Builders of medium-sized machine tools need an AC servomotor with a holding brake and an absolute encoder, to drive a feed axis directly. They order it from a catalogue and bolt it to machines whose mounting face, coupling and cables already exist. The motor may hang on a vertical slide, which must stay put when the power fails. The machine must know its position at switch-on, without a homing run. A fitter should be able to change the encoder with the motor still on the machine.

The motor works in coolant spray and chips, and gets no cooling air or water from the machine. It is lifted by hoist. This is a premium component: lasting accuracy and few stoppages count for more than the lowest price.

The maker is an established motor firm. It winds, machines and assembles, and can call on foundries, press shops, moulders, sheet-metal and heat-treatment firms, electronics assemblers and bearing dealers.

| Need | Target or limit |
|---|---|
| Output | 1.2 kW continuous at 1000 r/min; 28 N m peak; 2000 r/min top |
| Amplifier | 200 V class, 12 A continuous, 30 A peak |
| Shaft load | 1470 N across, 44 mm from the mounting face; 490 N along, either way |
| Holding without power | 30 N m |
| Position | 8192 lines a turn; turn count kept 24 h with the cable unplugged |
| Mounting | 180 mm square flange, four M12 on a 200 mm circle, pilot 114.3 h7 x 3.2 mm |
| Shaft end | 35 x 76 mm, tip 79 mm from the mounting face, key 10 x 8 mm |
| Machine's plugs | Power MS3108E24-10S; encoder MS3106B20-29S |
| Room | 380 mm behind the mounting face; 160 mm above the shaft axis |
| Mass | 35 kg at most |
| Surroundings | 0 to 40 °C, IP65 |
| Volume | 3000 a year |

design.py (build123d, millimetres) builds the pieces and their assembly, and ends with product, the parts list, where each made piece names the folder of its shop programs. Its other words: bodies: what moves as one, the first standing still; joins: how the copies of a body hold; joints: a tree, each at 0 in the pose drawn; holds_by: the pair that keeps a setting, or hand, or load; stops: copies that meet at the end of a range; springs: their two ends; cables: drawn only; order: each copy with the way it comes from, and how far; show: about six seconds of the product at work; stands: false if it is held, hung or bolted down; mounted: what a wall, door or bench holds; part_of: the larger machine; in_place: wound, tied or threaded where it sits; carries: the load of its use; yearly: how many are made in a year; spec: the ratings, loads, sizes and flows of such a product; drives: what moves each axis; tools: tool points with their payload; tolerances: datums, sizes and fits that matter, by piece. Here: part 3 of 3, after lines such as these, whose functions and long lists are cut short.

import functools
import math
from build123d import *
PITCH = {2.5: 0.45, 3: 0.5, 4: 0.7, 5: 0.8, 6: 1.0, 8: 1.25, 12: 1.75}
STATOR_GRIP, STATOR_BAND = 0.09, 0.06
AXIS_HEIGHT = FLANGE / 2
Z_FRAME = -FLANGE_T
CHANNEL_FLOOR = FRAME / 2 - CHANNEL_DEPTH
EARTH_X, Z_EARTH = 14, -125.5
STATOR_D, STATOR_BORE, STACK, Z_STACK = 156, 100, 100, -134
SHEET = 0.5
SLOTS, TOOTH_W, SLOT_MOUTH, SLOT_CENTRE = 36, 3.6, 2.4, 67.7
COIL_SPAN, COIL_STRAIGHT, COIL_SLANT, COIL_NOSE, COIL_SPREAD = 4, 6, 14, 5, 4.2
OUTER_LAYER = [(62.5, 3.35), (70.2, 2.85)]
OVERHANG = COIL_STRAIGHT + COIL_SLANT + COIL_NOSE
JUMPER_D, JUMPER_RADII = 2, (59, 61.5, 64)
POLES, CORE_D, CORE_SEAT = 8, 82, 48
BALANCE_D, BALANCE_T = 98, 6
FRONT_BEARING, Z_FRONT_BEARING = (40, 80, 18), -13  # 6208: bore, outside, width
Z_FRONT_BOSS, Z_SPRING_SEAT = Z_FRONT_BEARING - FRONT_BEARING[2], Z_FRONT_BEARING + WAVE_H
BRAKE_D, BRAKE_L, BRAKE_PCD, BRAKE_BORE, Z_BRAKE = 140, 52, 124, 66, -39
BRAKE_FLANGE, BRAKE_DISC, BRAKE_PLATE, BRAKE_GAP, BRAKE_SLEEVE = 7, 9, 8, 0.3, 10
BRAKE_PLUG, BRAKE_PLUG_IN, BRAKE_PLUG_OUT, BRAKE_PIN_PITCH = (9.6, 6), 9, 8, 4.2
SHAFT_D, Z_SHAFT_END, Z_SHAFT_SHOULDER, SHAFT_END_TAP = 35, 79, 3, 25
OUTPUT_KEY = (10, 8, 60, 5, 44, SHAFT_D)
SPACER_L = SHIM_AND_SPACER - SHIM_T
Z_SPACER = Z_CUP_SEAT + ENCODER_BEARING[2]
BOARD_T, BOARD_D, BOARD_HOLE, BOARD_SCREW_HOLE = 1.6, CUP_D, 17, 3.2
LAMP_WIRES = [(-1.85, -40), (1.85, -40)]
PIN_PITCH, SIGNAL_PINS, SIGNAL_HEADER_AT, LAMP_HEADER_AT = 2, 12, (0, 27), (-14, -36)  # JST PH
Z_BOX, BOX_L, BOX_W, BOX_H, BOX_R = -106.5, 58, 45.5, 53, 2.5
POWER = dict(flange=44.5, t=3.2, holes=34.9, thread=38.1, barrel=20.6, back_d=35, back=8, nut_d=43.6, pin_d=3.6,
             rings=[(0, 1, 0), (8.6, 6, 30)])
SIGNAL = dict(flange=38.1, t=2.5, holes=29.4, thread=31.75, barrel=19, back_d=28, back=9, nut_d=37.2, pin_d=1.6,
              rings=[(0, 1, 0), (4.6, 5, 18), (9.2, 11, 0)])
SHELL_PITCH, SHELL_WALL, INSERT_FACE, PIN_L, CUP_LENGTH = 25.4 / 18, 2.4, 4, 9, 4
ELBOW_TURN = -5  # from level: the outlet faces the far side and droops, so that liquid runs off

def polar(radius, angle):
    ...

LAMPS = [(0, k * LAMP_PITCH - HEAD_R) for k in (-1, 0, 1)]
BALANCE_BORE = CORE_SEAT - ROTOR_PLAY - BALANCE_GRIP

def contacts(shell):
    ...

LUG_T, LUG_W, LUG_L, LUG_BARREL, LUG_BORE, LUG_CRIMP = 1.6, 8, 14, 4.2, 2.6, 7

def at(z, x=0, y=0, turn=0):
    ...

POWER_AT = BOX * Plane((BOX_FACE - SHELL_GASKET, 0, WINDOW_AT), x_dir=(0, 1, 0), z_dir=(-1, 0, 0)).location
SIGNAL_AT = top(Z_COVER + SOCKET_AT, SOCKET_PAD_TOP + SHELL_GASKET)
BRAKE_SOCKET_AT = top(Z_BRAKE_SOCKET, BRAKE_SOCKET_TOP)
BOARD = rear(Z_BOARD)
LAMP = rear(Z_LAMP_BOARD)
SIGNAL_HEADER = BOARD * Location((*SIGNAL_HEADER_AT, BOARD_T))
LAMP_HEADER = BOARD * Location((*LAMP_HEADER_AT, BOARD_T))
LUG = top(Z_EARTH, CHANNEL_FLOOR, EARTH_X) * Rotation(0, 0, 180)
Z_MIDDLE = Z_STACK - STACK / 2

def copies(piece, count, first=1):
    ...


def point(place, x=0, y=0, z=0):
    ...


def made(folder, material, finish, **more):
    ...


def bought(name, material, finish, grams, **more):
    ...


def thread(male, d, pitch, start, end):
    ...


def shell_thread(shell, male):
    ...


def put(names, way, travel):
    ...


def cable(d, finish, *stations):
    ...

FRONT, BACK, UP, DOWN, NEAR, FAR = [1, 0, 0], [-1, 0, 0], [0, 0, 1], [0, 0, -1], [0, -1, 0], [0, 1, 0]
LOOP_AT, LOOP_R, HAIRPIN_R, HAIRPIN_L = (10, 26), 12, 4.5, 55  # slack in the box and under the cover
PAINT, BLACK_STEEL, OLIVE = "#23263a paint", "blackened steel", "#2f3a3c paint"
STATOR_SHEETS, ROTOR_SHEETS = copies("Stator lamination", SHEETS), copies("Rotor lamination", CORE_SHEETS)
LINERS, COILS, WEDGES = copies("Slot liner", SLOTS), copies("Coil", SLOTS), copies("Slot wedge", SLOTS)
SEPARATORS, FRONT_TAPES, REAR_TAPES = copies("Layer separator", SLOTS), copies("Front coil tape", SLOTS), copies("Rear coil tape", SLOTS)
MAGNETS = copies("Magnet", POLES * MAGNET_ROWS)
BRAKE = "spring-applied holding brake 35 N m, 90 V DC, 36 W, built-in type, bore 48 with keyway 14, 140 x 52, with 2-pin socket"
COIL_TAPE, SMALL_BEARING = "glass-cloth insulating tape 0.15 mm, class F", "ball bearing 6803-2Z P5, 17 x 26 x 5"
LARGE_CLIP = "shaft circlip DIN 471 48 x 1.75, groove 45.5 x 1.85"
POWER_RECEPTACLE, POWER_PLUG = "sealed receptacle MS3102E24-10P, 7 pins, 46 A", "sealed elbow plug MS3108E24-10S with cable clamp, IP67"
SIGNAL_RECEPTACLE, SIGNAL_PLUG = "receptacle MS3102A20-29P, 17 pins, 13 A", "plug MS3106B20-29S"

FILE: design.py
def power_leads():
    """From the solder cups, round a loop that lets the receptacle be drawn out for soldering, and down through the bush."""
    # Insert 24-10: on the pins' face A to F run clockwise round G, which is unused. The shell's key, between F and A, is on the near side
    cups = {pin: point(POWER_AT, x, y, -POWER["back"] - CUP_LENGTH) for pin, (x, y) in zip("GCBAFED", contacts(POWER))}
    floor, nose = AXIS_HEIGHT + CHANNEL_FLOOR, Z_STACK + OVERHANG - 2.5
    middle, height = Z_BOX + LOOP_AT[0], floor + LOOP_AT[1]

    def loop(y):
        return ((middle, y, height + LOOP_R), FRONT), ((middle + LOOP_R, y, height), DOWN), ((middle, y, height - LOOP_R), BACK)

    leads = []
    for x, y, z in (cups[pin] for pin in "ABC"):  # the phases
        end = AXIS_HEIGHT + math.sqrt(OUTER_LAYER[1][0] ** 2 - y**2)
        leads.append(cable(3.4, "white rubber", ((x, y, z), FRONT), *loop(y), ((nose, y, height - LOOP_R - 14), DOWN), ((nose, y, end), DOWN)))
    for pin, way in (("E", 1), ("F", -1)):  # the brake, with a full turn of slack before its plug
        x, y, z = cups[pin]
        plug = point(BRAKE_SOCKET_AT, way * BRAKE_PIN_PITCH / 2, 0, BRAKE_PLUG_OUT)
        first, second, rise = 4.8 * way, 2.8 * way, middle - LOOP_R
        aside = [((x + 13, first, z + 1), FRONT)] if pin == "F" else []  # out of the way of phase A
        leads.append(cable(1.8, "black rubber", ((x, y, z), FRONT), *aside, *loop(first),
                           ((rise, second, height - 2), UP), (((rise + plug[0]) / 2, second, height + 4.5), FRONT),
                           ((plug[0], second, height - 2), DOWN), (plug, DOWN)))
    x, y, z = cups["D"]  # earth, the longest, so that it is the last to pull off
    lug, lane, crest = point(LUG, LUG_L, 0, LUG_BARREL / 2), -16, cups["E"][2] + 6
    leads.append(cable(3, "green rubber", ((x, y, z), FRONT), ((x + 26, 6, crest), FRONT), ((x + 37, -5, crest), NEAR),
                       ((x + 26, lane, crest), BACK), ((Z_EARTH + 3, lane, crest - 20), DOWN), ((Z_EARTH, lane + 1, crest - 32), DOWN), (lug, FAR)))
    return leads


def jumper(first, last, radius, finish):
    """A sleeved wire from the nose of one coil, over those between, to the nose of another."""
    stations = []
    for k in range(first, last + 1):
        angle, lift = 360 * k / SLOTS, JUMPER_D / 2 if k in (first, last) else JUMPER_D
        stations.append((point(at(Z_STACK + OVERHANG + lift, *polar(radius, angle))), [0, *polar(1, angle + 90)]))
    return cable(JUMPER_D, finish, *stations)


def phase_of(coil):
    """Six belts of 60 electrical degrees: U, -W, V, -U, W, -V."""
    return round(coil * POLES / 2 / SLOTS * 6) % 3


def winding_jumpers():
    """Each phase is twelve coils in series, from one of the three under the lead hole round to the star point."""
    top_coil, jumpers, ends = SLOTS // 4, [], []
    for start, radius, colour in zip((top_coil - 1, top_coil, top_coil + 1), JUMPER_RADII, ("red", "white", "blue")):
        chain = [k for k in range(start, start + SLOTS) if phase_of(k) == phase_of(start)]
        jumpers += [jumper(first, last, radius, f"{colour} plastic") for first, last in zip(chain, chain[1:])]
        ends.append(chain[-1])
    return jumpers + [jumper(k, k + 1, JUMPER_RADII[0] - JUMPER_D - 0.3, "black plastic") for k in sorted(ends)[:2]]


def encoder_wires():
    """A ready-made harness, 160 long: it is plugged in with the cover held 100 off, and folds flat behind the board."""
    cups = [point(SIGNAL_AT, x, y, -SIGNAL["back"] - CUP_LENGTH) for x, y in contacts(SIGNAL)]
    cups = sorted(sorted(cups)[:SIGNAL_PINS], key=lambda cup: -cup[1])
    colours = ["blue", "white", "yellow", "white", "green", "white", "red", "black", "green", "grey", "orange", "brown"]
    wires = []
    for k, (cup, colour) in enumerate(zip(cups, colours)):
        start = point(SIGNAL_HEADER, (k - (SIGNAL_PINS - 1) / 2) * PIN_PITCH, 0, 8)
        x, y, z, r = *start, HAIRPIN_R
        low = z - HAIRPIN_L
        hairpin = (((x - r, y, z - r), DOWN), ((x - r, y, low), DOWN), ((x - 2 * r, y, low - r), BACK), ((x - 3 * r, y, low), UP),
                   ((x - 3 * r, y, z), UP))
        wires.append(cable(1.2, f"{colour} plastic", (start, BACK), *hairpin, (cup, UP)))
    for (x, y), side, colour in zip(LAMP_WIRES, (1, -1), ("black", "red")):
        end = point(LAMP_HEADER, side * PIN_PITCH / 2, 0, 8)
        rise = point(BOARD, x, y, BOARD_T + 8)
        span = [b - a for a, b in zip(rise, end)]
        crest = [end[0] - math.hypot(*span) / 2, (end[1] + rise[1]) / 2, (end[2] + rise[2]) / 2]
        wires.append(cable(1, f"{colour} plastic", (point(LAMP, x, y, BOARD_T), BACK), (rise, BACK), (crest, Vector(span).normalized()), (end, FRONT)))
    return wires


product = {
    "name": "AC servomotor, 1.2 kW, with holding brake and absolute encoder",
    "yearly": 3000,
    "pieces": {
        "Frame": made("frame", "aluminium 6063-T6", PAINT),
        "Front bracket": made("front_bracket", "cast iron", PAINT),
        "Rear bracket": made("rear_bracket", "aluminium A356", PAINT),
        "Encoder cover": made("encoder_cover", "aluminium A380", PAINT),
        "Connector box": made("connector_box", "aluminium A380", PAINT),
        "Stator lamination": made("stator_lamination", "electrical steel M400-50A", "grey steel"),
        "Slot liner": made("slot_liner", "PET", "white plastic", flexible=True),
        "Slot wedge": made("slot_wedge", "PET", "white plastic", flexible=True),
        "Layer separator": made("layer_separator", "PET", "white plastic", flexible=True),
        "Shaft": made("shaft", "steel C45", "bright steel"),
        "Rotor lamination": made("rotor_lamination", "steel DC01", "grey steel"),
        "Balance disc": made("balance_disc", "aluminium 6061-T6", "aluminium"),
        "Bearing retainer": made("bearing_retainer", "mild steel S235", "zinc steel"),
        "Encoder frame": made("encoder_frame", "aluminium A380", "aluminium"),
        "Encoder hub": made("encoder_hub", "stainless steel 420", "bright steel"),
        "Encoder coupling": made("encoder_coupling", "stainless spring steel 301", "bright steel"),
        "Encoder board": made("encoder_board", "FR4", "green"),
        "Lamp board": made("lamp_board", "FR4", "green"),
        "Cover gasket": made("cover_gasket", "foam", "black rubber"),
        "Box gasket": made("box_gasket", "foam", "black rubber"),
        "Rating plate": made("rating_plate", "aluminium 1050-H14", "aluminium"),
        "Encoder label": made("encoder_label", "PET", "light grey plastic"),
        "Caution label": made("caution_label", "PET", "light grey plastic"),
        "Coil": bought("enamelled copper wire 1.25 mm, grade 2, class F: 12 turns of two wires", "copper", "copper", 94),
        "Front coil tape": bought(COIL_TAPE, "glass tape", "#e6dcc0 plastic", 0.4),
        "Rear coil tape": bought(COIL_TAPE, "glass tape", "#e6dcc0 plastic", 0.4),
        "Lacing": bought("glass lacing tape 6 mm, class F", "glass tape", "white plastic", 1.2),
        "Magnet": bought("ferrite arc magnet FB6B, Br 0.42 T, HcJ 300 kA/m, R49 x R41 x 50, 38 degrees", "ferrite", "dark grey", 58),
        "Rotor band": bought("resin-impregnated glass banding tape, class F", "glass tape", "#c9b27c plastic", 22),
        "Output key": bought("parallel key DIN6885 A 10 x 8 x 60", "steel C45", "bright steel", 36),
        "Brake key": bought("parallel key DIN6885 A 14 x 9 x 22", "steel C45", "bright steel", 19),
        "Core key": bought("parallel key DIN6885 A 14 x 9 x 90", "steel C45", "bright steel", 85),
        "Hub key": bought("parallel key DIN6885 A 3 x 3 x 8", "steel C45", "bright steel", 0.5),
        "Front bearing inner": bought("ball bearing 6208-2RS, 40 x 80 x 18", "bearing steel 100Cr6", "bright steel", 110),
        "Front bearing outer": bought("ball bearing 6208-2RS, 40 x 80 x 18", "bearing steel 100Cr6", "bright steel", 260),
        "Rear bearing inner": bought("ball bearing 6206-2RS, 30 x 62 x 16", "bearing steel 100Cr6", "bright steel", 60),
        "Rear bearing outer": bought("ball bearing 6206-2RS, 30 x 62 x 16", "bearing steel 100Cr6", "bright steel", 140),
        "Bearing circlip": bought("shaft circlip DIN 471 40 x 1.75, groove 37.5 x 1.85", "spring steel", BLACK_STEEL, 6, flexible=True),
        "Brake circlip": bought(LARGE_CLIP, "spring steel", BLACK_STEEL, 8, flexible=True),
        "Rotor circlip": bought(LARGE_CLIP, "spring steel", BLACK_STEEL, 8, flexible=True),
        "Rear bearing circlip": bought("shaft circlip DIN 471 30 x 1.5, groove 28.6 x 1.6", "spring steel", BLACK_STEEL, 3.3, flexible=True),
        "Hub circlip": bought("inverted shaft circlip AV 17 x 1, lugs inward, 21 outside, groove 16.2 x 1.1", "spring steel", BLACK_STEEL, 0.8, flexible=True),
        "Wave washer": bought("nested wave spring for bearing 6208, 79 x 69, four waves, free 7.1 high, 750 N at 4.5", "spring steel", "bright steel", 22),
        "Encoder bearing inner": bought(SMALL_BEARING, "bearing steel 100Cr6", "bright steel", 3),

        "Encoder bearing outer": bought(SMALL_BEARING, "bearing steel 100Cr6", "bright steel", 5),
        "Encoder spring": bought("wave spring washer for bearing 6803, 25.6 x 21 x 0.35, free 3 high, 40 N at 2", "spring steel", "bright steel", 0.5),
        "Encoder spacer": bought("ground spacer ring 17 x 20 x 2, steel, from a set of 1.8 to 2.2", "steel", "bright steel", 1.4),
        "Encoder shim": bought("shim ring 17 x 20 x 0.5, steel", "steel", "bright steel", 0.3),
        "Shaft seal": bought("rotary shaft seal 38 x 52 x 7, type AS, two lips, greased, nbr", "rubber", "black rubber", 14),
        "Front O-ring": {"bought": "ORING 150x2", "material": "rubber NBR"},
        "Rear O-ring": {"bought": "ORING 154x2", "material": "rubber NBR"},
        "Brake body": bought(BRAKE, "mild steel S235", "zinc steel", 3100),
        "Brake armature": bought(BRAKE, "mild steel S235", "nitrided grey steel", 720),
        "Brake disc": bought(BRAKE, "steel hub, disc with linings", "black linings", 420),
        "Brake socket": bought(BRAKE, "PA6-GF30 V0", "white plastic", 2),
        "Brake plug": bought("keyed plug, 2 pins at 4.2, with crimp contacts, 250 V 5 A, 125 C", "PA6-GF30 V0", "white plastic", 1.5),
        "Code disc": bought("chrome-on-glass encoder code disc 70 x 20.3 x 1.5, bore with a flat at zero, 8192 lines, 15 bit, three clear tracks", "glass", "clear", 13),
        "Grating": bought("chrome-on-glass encoder grating 17.9 x 7.5 x 1", "glass", "clear", 0.35),
        "Lamp": bought("collimated infrared encoder LED with glass lens, TO-46, 850 nm, beam 4.2 mm within 1.5 degrees, 50 mA, 125 C", "steel can, glass lens", "brass", 0.3),
        "Photodiode array": bought("encoder photodiode array with amplifiers, 22 channels, 5 V, 0 to 3.2 V out, 500 kHz, 125 C", "epoxy", "black plastic", 0.8),
        "Turn-count magnet": bought("ferrite ring magnet 30 x 20.3 x 2.5, bore with a flat, magnetised across it", "ferrite", "dark grey", 4.8),
        "Signal header": bought("header JST B12B-PH-K, 12 pins, 2 A", "PA6", "white plastic", 0.6),
        "Signal housing": bought("plug JST PHR-12 with crimp contacts, 2 A", "PA6", "white plastic", 0.6),
        "Lamp header": bought("header JST B2B-PH-K, 2 pins, 2 A", "PA6", "white plastic", 0.15),
        "Lamp housing": bought("plug JST PHR-2 with crimp contacts, 2 A", "PA6", "white plastic", 0.1),
        "Signal receptacle": bought(SIGNAL_RECEPTACLE, "aluminium", PAINT, 22, threads=shell_thread(SIGNAL, True)),
        "Signal pins": bought(SIGNAL_RECEPTACLE, "plastic insert, plated brass pins", "black plastic", 16),
        "Signal plug": bought(SIGNAL_PLUG, "aluminium", OLIVE, 9),
        "Signal sockets": bought(SIGNAL_PLUG, "plastic insert, plated brass sockets", "#a89c9c plastic", 20),
        "Signal nut": bought(SIGNAL_PLUG, "aluminium", OLIVE, 14, threads=shell_thread(SIGNAL, False)),
        "Signal gasket": bought("receptacle gasket MS52000, shell 20", "rubber NBR", "black rubber", 1),
        "Power receptacle": bought(POWER_RECEPTACLE, "aluminium", PAINT, 30, threads=shell_thread(POWER, True)),
        "Power pins": bought(POWER_RECEPTACLE, "plastic insert, plated brass pins", "black plastic", 30),
        "Elbow plug": bought(POWER_PLUG, "aluminium", "#3a3f4c paint", 130),
        "Power sockets": bought(POWER_PLUG, "plastic insert, plated brass sockets", "black plastic", 35),
        "Power nut": bought(POWER_PLUG, "aluminium", "#3a3f4c paint", 20, threads=shell_thread(POWER, False)),
        "Power gasket": bought("receptacle gasket MS52000, shell 24", "rubber NBR", "black rubber", 1.2),
        "Plug seal": bought("flat sealing ring 26 x 32 x 1.2 for a shell 24 plug", "rubber NBR", "black rubber", 0.4),
        "Cable bush": bought("cable clamp bushing MS3420-12, 15.9 mm bore", "rubber NBR", "black rubber", 3),
        "Lead bush": bought("rubber grommet, sleeve type, for a 32 mm hole, 28 mm bore", "rubber NBR", "black rubber", 4),
        "Earth lug": bought("bare ring terminal 2.5 mm2, M4", "copper, tinned", "tin", 1.2),
        "Eyebolt": bought("eye bolt JIS B 1168 M8, 80 kg", "forged steel", PAINT, 30, threads=thread(True, 8, PITCH[8], -13, 0)),
        "Dowel": {"bought": "ISO2338 4x12"},
        "Board dowel": {"bought": "ISO2338 2x8"},
        # Core, box and receptacle screws go in with a sealing thread locker, which also closes their holes;
        # the screws inside the encoder take a drop of locking varnish. Neither is listed as a join
        "Core screw": {"bought": "ISO4026 M6x10", "finish": BLACK_STEEL},
        "Bracket bolt": {"bought": "ISO4762 M8x25", "finish": BLACK_STEEL},
        "Bolt washer": bought("spring lock washer M8, DIN 7980, square section, 8.1 x 12.7 x 2", "spring steel", BLACK_STEEL, 1),
        "Cover screw": {"bought": "ISO4762 M4x55", "finish": BLACK_STEEL},
        "Cover washer": bought("spring lock washer M4, DIN 7980, square section, 4.1 x 7 x 1.2", "spring steel", BLACK_STEEL, 0.2),
        "Earth washer": bought("spring lock washer M4, DIN 7980, square section, 4.1 x 7 x 1.2", "spring steel", "zinc steel", 0.2),
        "Retainer washer": bought("spring lock washer M4, DIN 7980, square section, 4.1 x 7 x 1.2", "spring steel", BLACK_STEEL, 0.2),
        "Brake washer": bought("spring lock washer M6, DIN 7980, square section, 6.1 x 9.9 x 1.6", "spring steel", BLACK_STEEL, 0.6),
        "Retainer screw": {"bought": "ISO4762 M4x25", "finish": BLACK_STEEL},
        "Brake screw": {"bought": "ISO4762 M6x65", "finish": BLACK_STEEL},
        "Box screw": {"bought": "ISO7045 M4x12", "finish": BLACK_STEEL},
        "Power screw": {"bought": "ISO7045 M3x8", "finish": BLACK_STEEL},
        "Signal screw": {"bought": "ISO7045 M3x8", "finish": BLACK_STEEL},
        "Coupling screw": {"bought": "ISO7045 M3x8"},
        "Wing screw": {"bought": "ISO4762 M4x8"},
        "Wing washer": {"bought": "ISO7089 M4"},
        "Earth screw": {"bought": "ISO7045 M4x12"},
        "Board screw": {"bought": "ISO7045 M3x8"},
        "Lamp board screw": {"bought": "ISO7045 M2.5x6"},
        "Hub washer": bought("large washer M5, DIN 9021, 5.3 x 15 x 1.2", "steel", "zinc steel", 1.4),
        "Hub screw": {"bought": "ISO4762 M5x10"},
    },
    "bodies": {
        "stator": ["Frame-1"],
        "rotor": ["Shaft-1", *ROTOR_SHEETS, *MAGNETS, "Balance disc-1", "Balance disc-2", "Rotor band-1", "Output key-1",
                  "Brake key-1", "Core key-1", "Hub key-1", "Front bearing inner-1", "Rear bearing inner-1",
                  "Bearing circlip-1", "Brake circlip-1", "Rotor circlip-1", "Rear bearing circlip-1", "Brake disc-1",
                  "Encoder hub-1", *copies("Encoder bearing inner", 2), "Encoder spacer-1", "Encoder shim-1", "Hub circlip-1",
                  "Code disc-1", "Turn-count magnet-1", "Hub washer-1", "Hub screw-1"],
        "armature": ["Brake armature-1"],
    },
    "joins": [
        *[[sheet, last, "glue"] for last, sheet in zip(STATOR_SHEETS, STATOR_SHEETS[1:])],  # baked bonding varnish
        # The stack is shrunk in as one, with a film of heat-curing epoxy, class F, all over its rim; one of its sheets is named
        [STATOR_SHEETS[0], "Frame-1", "press"],
        # Varnish bonds films, coils, tapes and lacing to all that they touch; one neighbour is named for each
        *[[liner, STATOR_SHEETS[0], "glue"] for liner in LINERS],
        *[[film, liner, "glue"] for films in (SEPARATORS, WEDGES) for film, liner in zip(films, LINERS)],
        *[[tape, coil, "glue"] for tapes in (FRONT_TAPES, REAR_TAPES) for tape, coil in zip(tapes, COILS)],
        ["Lacing-1", FRONT_TAPES[0], "glue"], ["Lacing-2", REAR_TAPES[0], "glue"],
        *[[coil, LINERS[(k + COIL_SPAN // 2) % SLOTS], "glue"] for k, coil in enumerate(COILS)],
        # One layer of epoxy joins shaft, sheets, magnets and band; a magnet is named with one sheet only
        *[[sheet, "Shaft-1", "glue"] for sheet in ROTOR_SHEETS],
        *[[magnet, ROTOR_SHEETS[0 if k < POLES else -1], "glue"] for k, magnet in enumerate(MAGNETS)],
        *[["Rotor band-1", magnet, "glue"] for magnet in MAGNETS],
        *[[part, "Shaft-1", "press"] for part in ("Front bearing inner-1", "Rear bearing inner-1", "Output key-1", *copies("Balance disc", 2))],
        *[[clip, "Shaft-1", "snap"] for clip in ("Bearing circlip-1", "Brake circlip-1", "Rotor circlip-1", "Rear bearing circlip-1")],
        ["Dowel-1", "Frame-1", "press"], ["Dowel-2", "Frame-1", "press"], ["Lead bush-1", "Frame-1", "press"],
        ["Shaft seal-1", "Front bracket-1", "press"],
        ["Code disc-1", "Encoder hub-1", "glue"], ["Turn-count magnet-1", "Encoder hub-1", "glue"],
        *[[inner, "Encoder hub-1", "press"] for inner in copies("Encoder bearing inner", 2)], ["Hub circlip-1", "Encoder hub-1", "snap"],
        ["Encoder bearing outer-1", "Encoder frame-1", "glue"],  # against the lip; the other slides under the spring
        ["Grating-1", "Encoder frame-1", "glue"], *[[pin, "Encoder frame-1", "press"] for pin in copies("Board dowel", 2)],
        *[[lamp, "Lamp board-1", "solder"] for lamp in copies("Lamp", len(LAMPS))],
        ["Brake plug-1", "Brake socket-1", "press"], ["Cable bush-1", "Elbow plug-1", "press"],
        *[[part, "Encoder board-1", "solder"] for part in ("Photodiode array-1", "Signal header-1", "Lamp header-1")],
        ["Signal housing-1", "Signal header-1", "press"], ["Lamp housing-1", "Lamp header-1", "press"],
        ["Rating plate-1", "Frame-1", "glue"], ["Encoder label-1", "Encoder cover-1", "glue"], ["Caution label-1", "Encoder cover-1", "glue"],
    ],
    "joints": [
        {"name": "shaft", "type": "hinge", "on": "stator", "moves": "rotor", "at": point(at(Z_FRONT_BEARING - FRONT_BEARING[2] / 2)), "axis": FRONT},
        # The brake's own springs hold the armature on the disc, and its coil lifts it; both are inside the unit
        {"name": "brake", "type": "slide", "on": "stator", "moves": "armature", "at": point(at(Z_BRAKE - BRAKE_L / 2)), "axis": BACK,
         "range": [0, BRAKE_GAP], "holds_by": ["Brake armature-1", "Brake body-1"]},
    ],
    # Both wave springs press on an outer ring that slides in its bore
    "springs": [{"copy": spring, "from": ["stator", point(at(seat))], "to": ["stator", point(at(ring_face))]} for spring, seat, ring_face in
                (("Wave washer-1", Z_SPRING_SEAT, Z_FRONT_BEARING), ("Encoder spring-1", Z_SPACER, Z_SPACER + SPACER_L))],
    "stops": [{"joint": "brake", "at": 0, "between": ["Brake armature-1", "Brake disc-1"]},
              {"joint": "brake", "at": BRAKE_GAP, "between": ["Brake armature-1", "Brake body-1"]}],
    # 144 turns a phase, winding factor 0.945 and 0.855 mWb a pole, with the magnets at 90 C, give 0.99 N m/A:
    # 11.5 N m at 11.7 A, 28 N m at 29 A. Cold they give 1.15 N m/A, and 139 V between phases at top speed.
    # Top speed is 2000 r/min. All coils and all magnets drive; one of each is named
    "drives": [{"joint": "shaft", "by": ["Coil-1", "Magnet-1"], "rated": 11.5, "peak": 28, "speed": 12000, "brake": True}],
    "tools": [{"on": "Shaft-1", "at": point(at(OUTPUT_KEY[4])), "payload_kg": 150}],
    "carries": [{"on": ["Shaft-1"], "newtons": 1470}],
    # Supply, all from the amplifier in its cabinet, which has the fuses, the overload trip and the battery,
    # and whose stop circuit cuts the phases and the brake supply:
    #   phases, 200 V, 11.7 A rated, 29 A peak: power pins A, B, C, three white leads of 2 mm2, coils in star
    #   earth: power pin D, green lead of 2 mm2, lug on the bare frame
    #   brake, 90 V DC, 0.4 A: power pins E, F, two black leads of 0.5 mm2, plug in the brake's socket
    #   encoder, 5 V, 0.3 A, and battery, 3.6 V, 20 uA: twelve wires from the signal pins to the encoder board,
    #     which sends A, B and Z back as pairs from its line driver; unplugged, its 1 F keeps the turn count for 36 hours
    #   lamp board, 5 V, 55 mA: two wires from the encoder board
    "cables": [*power_leads(), *winding_jumpers(), *encoder_wires()],
    "order": [
        {"group": "wound core", "steps": [
            {"put": STATOR_SHEETS[:1]},
            *[put(sheet, BACK, 5) for sheet in STATOR_SHEETS[1:]],
            put(LINERS, BACK, STACK + 10),
            *[{"put": [coil], "in_place": "wound"} for coil in COILS],
            # These strips of film are threaded along the slots as the winding goes on, before the coils' ends are formed
            {"put": SEPARATORS, "in_place": "threaded"}, {"put": WEDGES, "in_place": "threaded"},
            *[{"put": list(tapes), "in_place": "wound"} for tapes in zip(FRONT_TAPES, REAR_TAPES)],
            {"put": copies("Lacing", 2), "in_place": "tied"}]},
        {"group": "board", "steps": [
            {"put": ["Encoder board-1"]}, put(["Signal header-1", "Lamp header-1"], BACK, 10), put("Photodiode array-1", FRONT, 10)]},
        {"group": "lamps", "steps": [{"put": ["Lamp board-1"]}, *[put(lamp, BACK, 10) for lamp in copies("Lamp", len(LAMPS))]]},
        {"group": "encoder", "steps": [
            {"put": ["Encoder frame-1"]}, put(copies("Board dowel", 2), BACK, 10),
            put(["Encoder bearing inner-1", "Encoder bearing outer-1"], FRONT, 20), put("Grating-1", BACK, 15),
            put("Encoder shim-1", BACK, 15), put("Encoder hub-1", BACK, 35),
            put("Encoder spacer-1", FRONT, 20), put("Encoder spring-1", FRONT, 20),
            put(["Encoder bearing inner-2", "Encoder bearing outer-2"], FRONT, 20), put("Hub circlip-1", FRONT, 15),
            # The disc is centred on its tracks, and a feeler through the notch checks the gap while the cup is still open
            put("Code disc-1", BACK, 15), put("Turn-count magnet-1", BACK, 15),
            put("@lamps", FRONT, 25), put(copies("Lamp board screw", 2), FRONT, 25),
            put("@board", BACK, 15), put(copies("Board screw", 4), BACK, 15), put("Lamp housing-1", BACK, 10),
            put("Encoder coupling-1", FRONT, 15), put(copies("Coupling screw", 2), FRONT, 20)]},
        {"group": "cover", "steps": [
            {"put": ["Encoder cover-1"]}, put("Signal gasket-1", UP, 10),
            # The harness's plug passes the 29 mm hole ahead of its receptacle
            put(["Signal receptacle-1", "Signal pins-1"], UP, 20), put(copies("Signal screw", 4), UP, 30)]},
        {"group": "rear bearing", "steps": [{"put": ["Bearing retainer-1"]}, put(["Rear bearing inner-1", "Rear bearing outer-1"], BACK, 10)]},
        {"group": "rotor and front bracket", "steps": [
            {"put": ["Shaft-1"]},
            put("Balance disc-1", BACK, 190),
            put(["Core key-1", "Brake key-1", "Hub key-1"], UP, 15),
            *[put(sheet, BACK, 180) for sheet in ROTOR_SHEETS],
            *[put(magnet, [0, *polar(1, 360 * k / POLES)], 15) for k, magnet in enumerate(MAGNETS)],
            put("Balance disc-2", BACK, 80), put("Rotor circlip-1", BACK, 70),
            {"put": ["Rotor band-1"], "in_place": "wound"},
            # A sleeve presses on the inner ring, with the bare rotor's drive end on the anvil
            put("@rear bearing", BACK, 50), put("Rear bearing circlip-1", BACK, 30),
            put(["Brake body-1", "Brake armature-1", "Brake disc-1", "Brake socket-1"], FRONT, 190),
            put("Brake circlip-1", FRONT, 130),
            put(["Front bearing inner-1", "Front bearing outer-1"], FRONT, 115),
            put("Bearing circlip-1", FRONT, 95),
            put("Wave washer-1", FRONT, 95),
            put("Front bracket-1", FRONT, 125),
            put(copies("Brake washer", 3), BACK, 10), put(copies("Brake screw", 3), BACK, 70),
            put("Shaft seal-1", FRONT, 90),
            put("Front O-ring-1", BACK, 290)]},
        {"group": "rear bracket", "steps": [{"put": ["Rear bracket-1"]}, put("Rear O-ring-1", FRONT, 25)]},
        {"put": ["Frame-1"]},
        # The core, its rim degreased and wet with epoxy, drops into the frame at 150 C; the frame closes on it, and the bond is baked.
        # Its three leads are then fed up through the lead hole from the open front end
        put("@wound core", BACK, 165), put(copies("Core screw", 2), UP, 15),
        put("Dowel-1", FRONT, 15), put("Dowel-2", BACK, 15), put("Lead bush-1", UP, 20),
        put("@rotor and front bracket", FRONT, 300),
        put(copies("Bolt washer", 4), FRONT, 20), put(copies("Bracket bolt", 4), FRONT, 40),
        # The bracket slides over the outer ring. A guide stud in one of the retainer's holes clocks it, and holds it on the ring
        # until the first two screws bite
        put("@rear bracket", BACK, 60),
        put(copies("Bolt washer", 4, 5), BACK, 20), put(copies("Bracket bolt", 4, 5), BACK, 40),
        put(copies("Retainer washer", 3), BACK, 20), put(copies("Retainer screw", 3), BACK, 40), put("Brake plug-1", UP, 30),
        put("@encoder", BACK, 30), put("Hub washer-1", BACK, 25), put("Hub screw-1", BACK, 35),
        # Phasing: with the brake lifted, direct current from B to A and C joined holds the key's pole in line with the top coil;
        # the encoder is turned in its slots to read zero, and screwed tight
        put(copies("Wing washer", 2), BACK, 30), put(copies("Wing screw", 2), BACK, 40),
        put("Cover gasket-1", BACK, 35), put("Signal housing-1", BACK, 10), put("@cover", BACK, 35),
        put(copies("Cover washer", 4), BACK, 10), put(copies("Cover screw", 4), BACK, 65),
        put("Earth lug-1", UP, 10), put("Earth washer-1", UP, 10), put("Earth screw-1", UP, 20),
        put("Box gasket-1", UP, 15), put("Connector box-1", UP, 15), put(copies("Box screw", 4), UP, 60),
        put("Power gasket-1", BACK, 10), put(["Power receptacle-1", "Power pins-1"], BACK, 20), put(copies("Power screw", 4), BACK, 35),
        put(["Rating plate-1", "Encoder label-1"], UP, 10), put("Caution label-1", BACK, 10),
        put(copies("Eyebolt", 2), UP, 20), put("Output key-1", UP, 15),
        put(["Signal plug-1", "Signal sockets-1", "Signal nut-1"], UP, 25),
        put("Plug seal-1", BACK, 25), put(["Elbow plug-1", "Power sockets-1", "Power nut-1"], BACK, 25),
        put("Cable bush-1", [0, *[round(v, 4) for v in polar(1, ELBOW_TURN)]], 30),
    ],
    "show": [{"move": {"brake": BRAKE_GAP}, "seconds": 0.4},
             {"move": {"shaft": 1080}, "seconds": 2.4},
             {"move": {"shaft": 990}, "seconds": 0.7},
             {"move": {"shaft": 0}, "seconds": 2.1},
             {"move": {"brake": 0}, "seconds": 0.4}],
    # The two shrink fits of aluminium on steel
    "tolerances": {"Frame": {"features": [{"at": [STATOR_D / 2, 0, Z_MIDDLE - Z_FRAME], "size": "JS7"}]},
                   "Stator lamination": {"features": [{"at": [(STATOR_D + STATOR_GRIP) / 2, 0, SHEET / 2], "size": [-STATOR_BAND, STATOR_BAND]}]},
                   "Balance disc": {"features": [{"at": [BALANCE_BORE / 2, 0, -BALANCE_T / 2], "size": "JS7"}]}},
    "stands": False,
    "mounted": ["Front bracket-1"],  # by four M12 bolts of the machine
    "part_of": "machine tool feed axis",
    "spec": {"grams": 31000, "volts": 200, "watts": 1200, "ip": 65, "mates": [["Front bracket-1", "PCD 200"]],
             "loads": [{"joint": "shaft", "newton_metres": 28}, {"on": "Shaft-1", "newtons": 490, "way": BACK, "at": point(at(Z_SHAFT_END))}]},
}
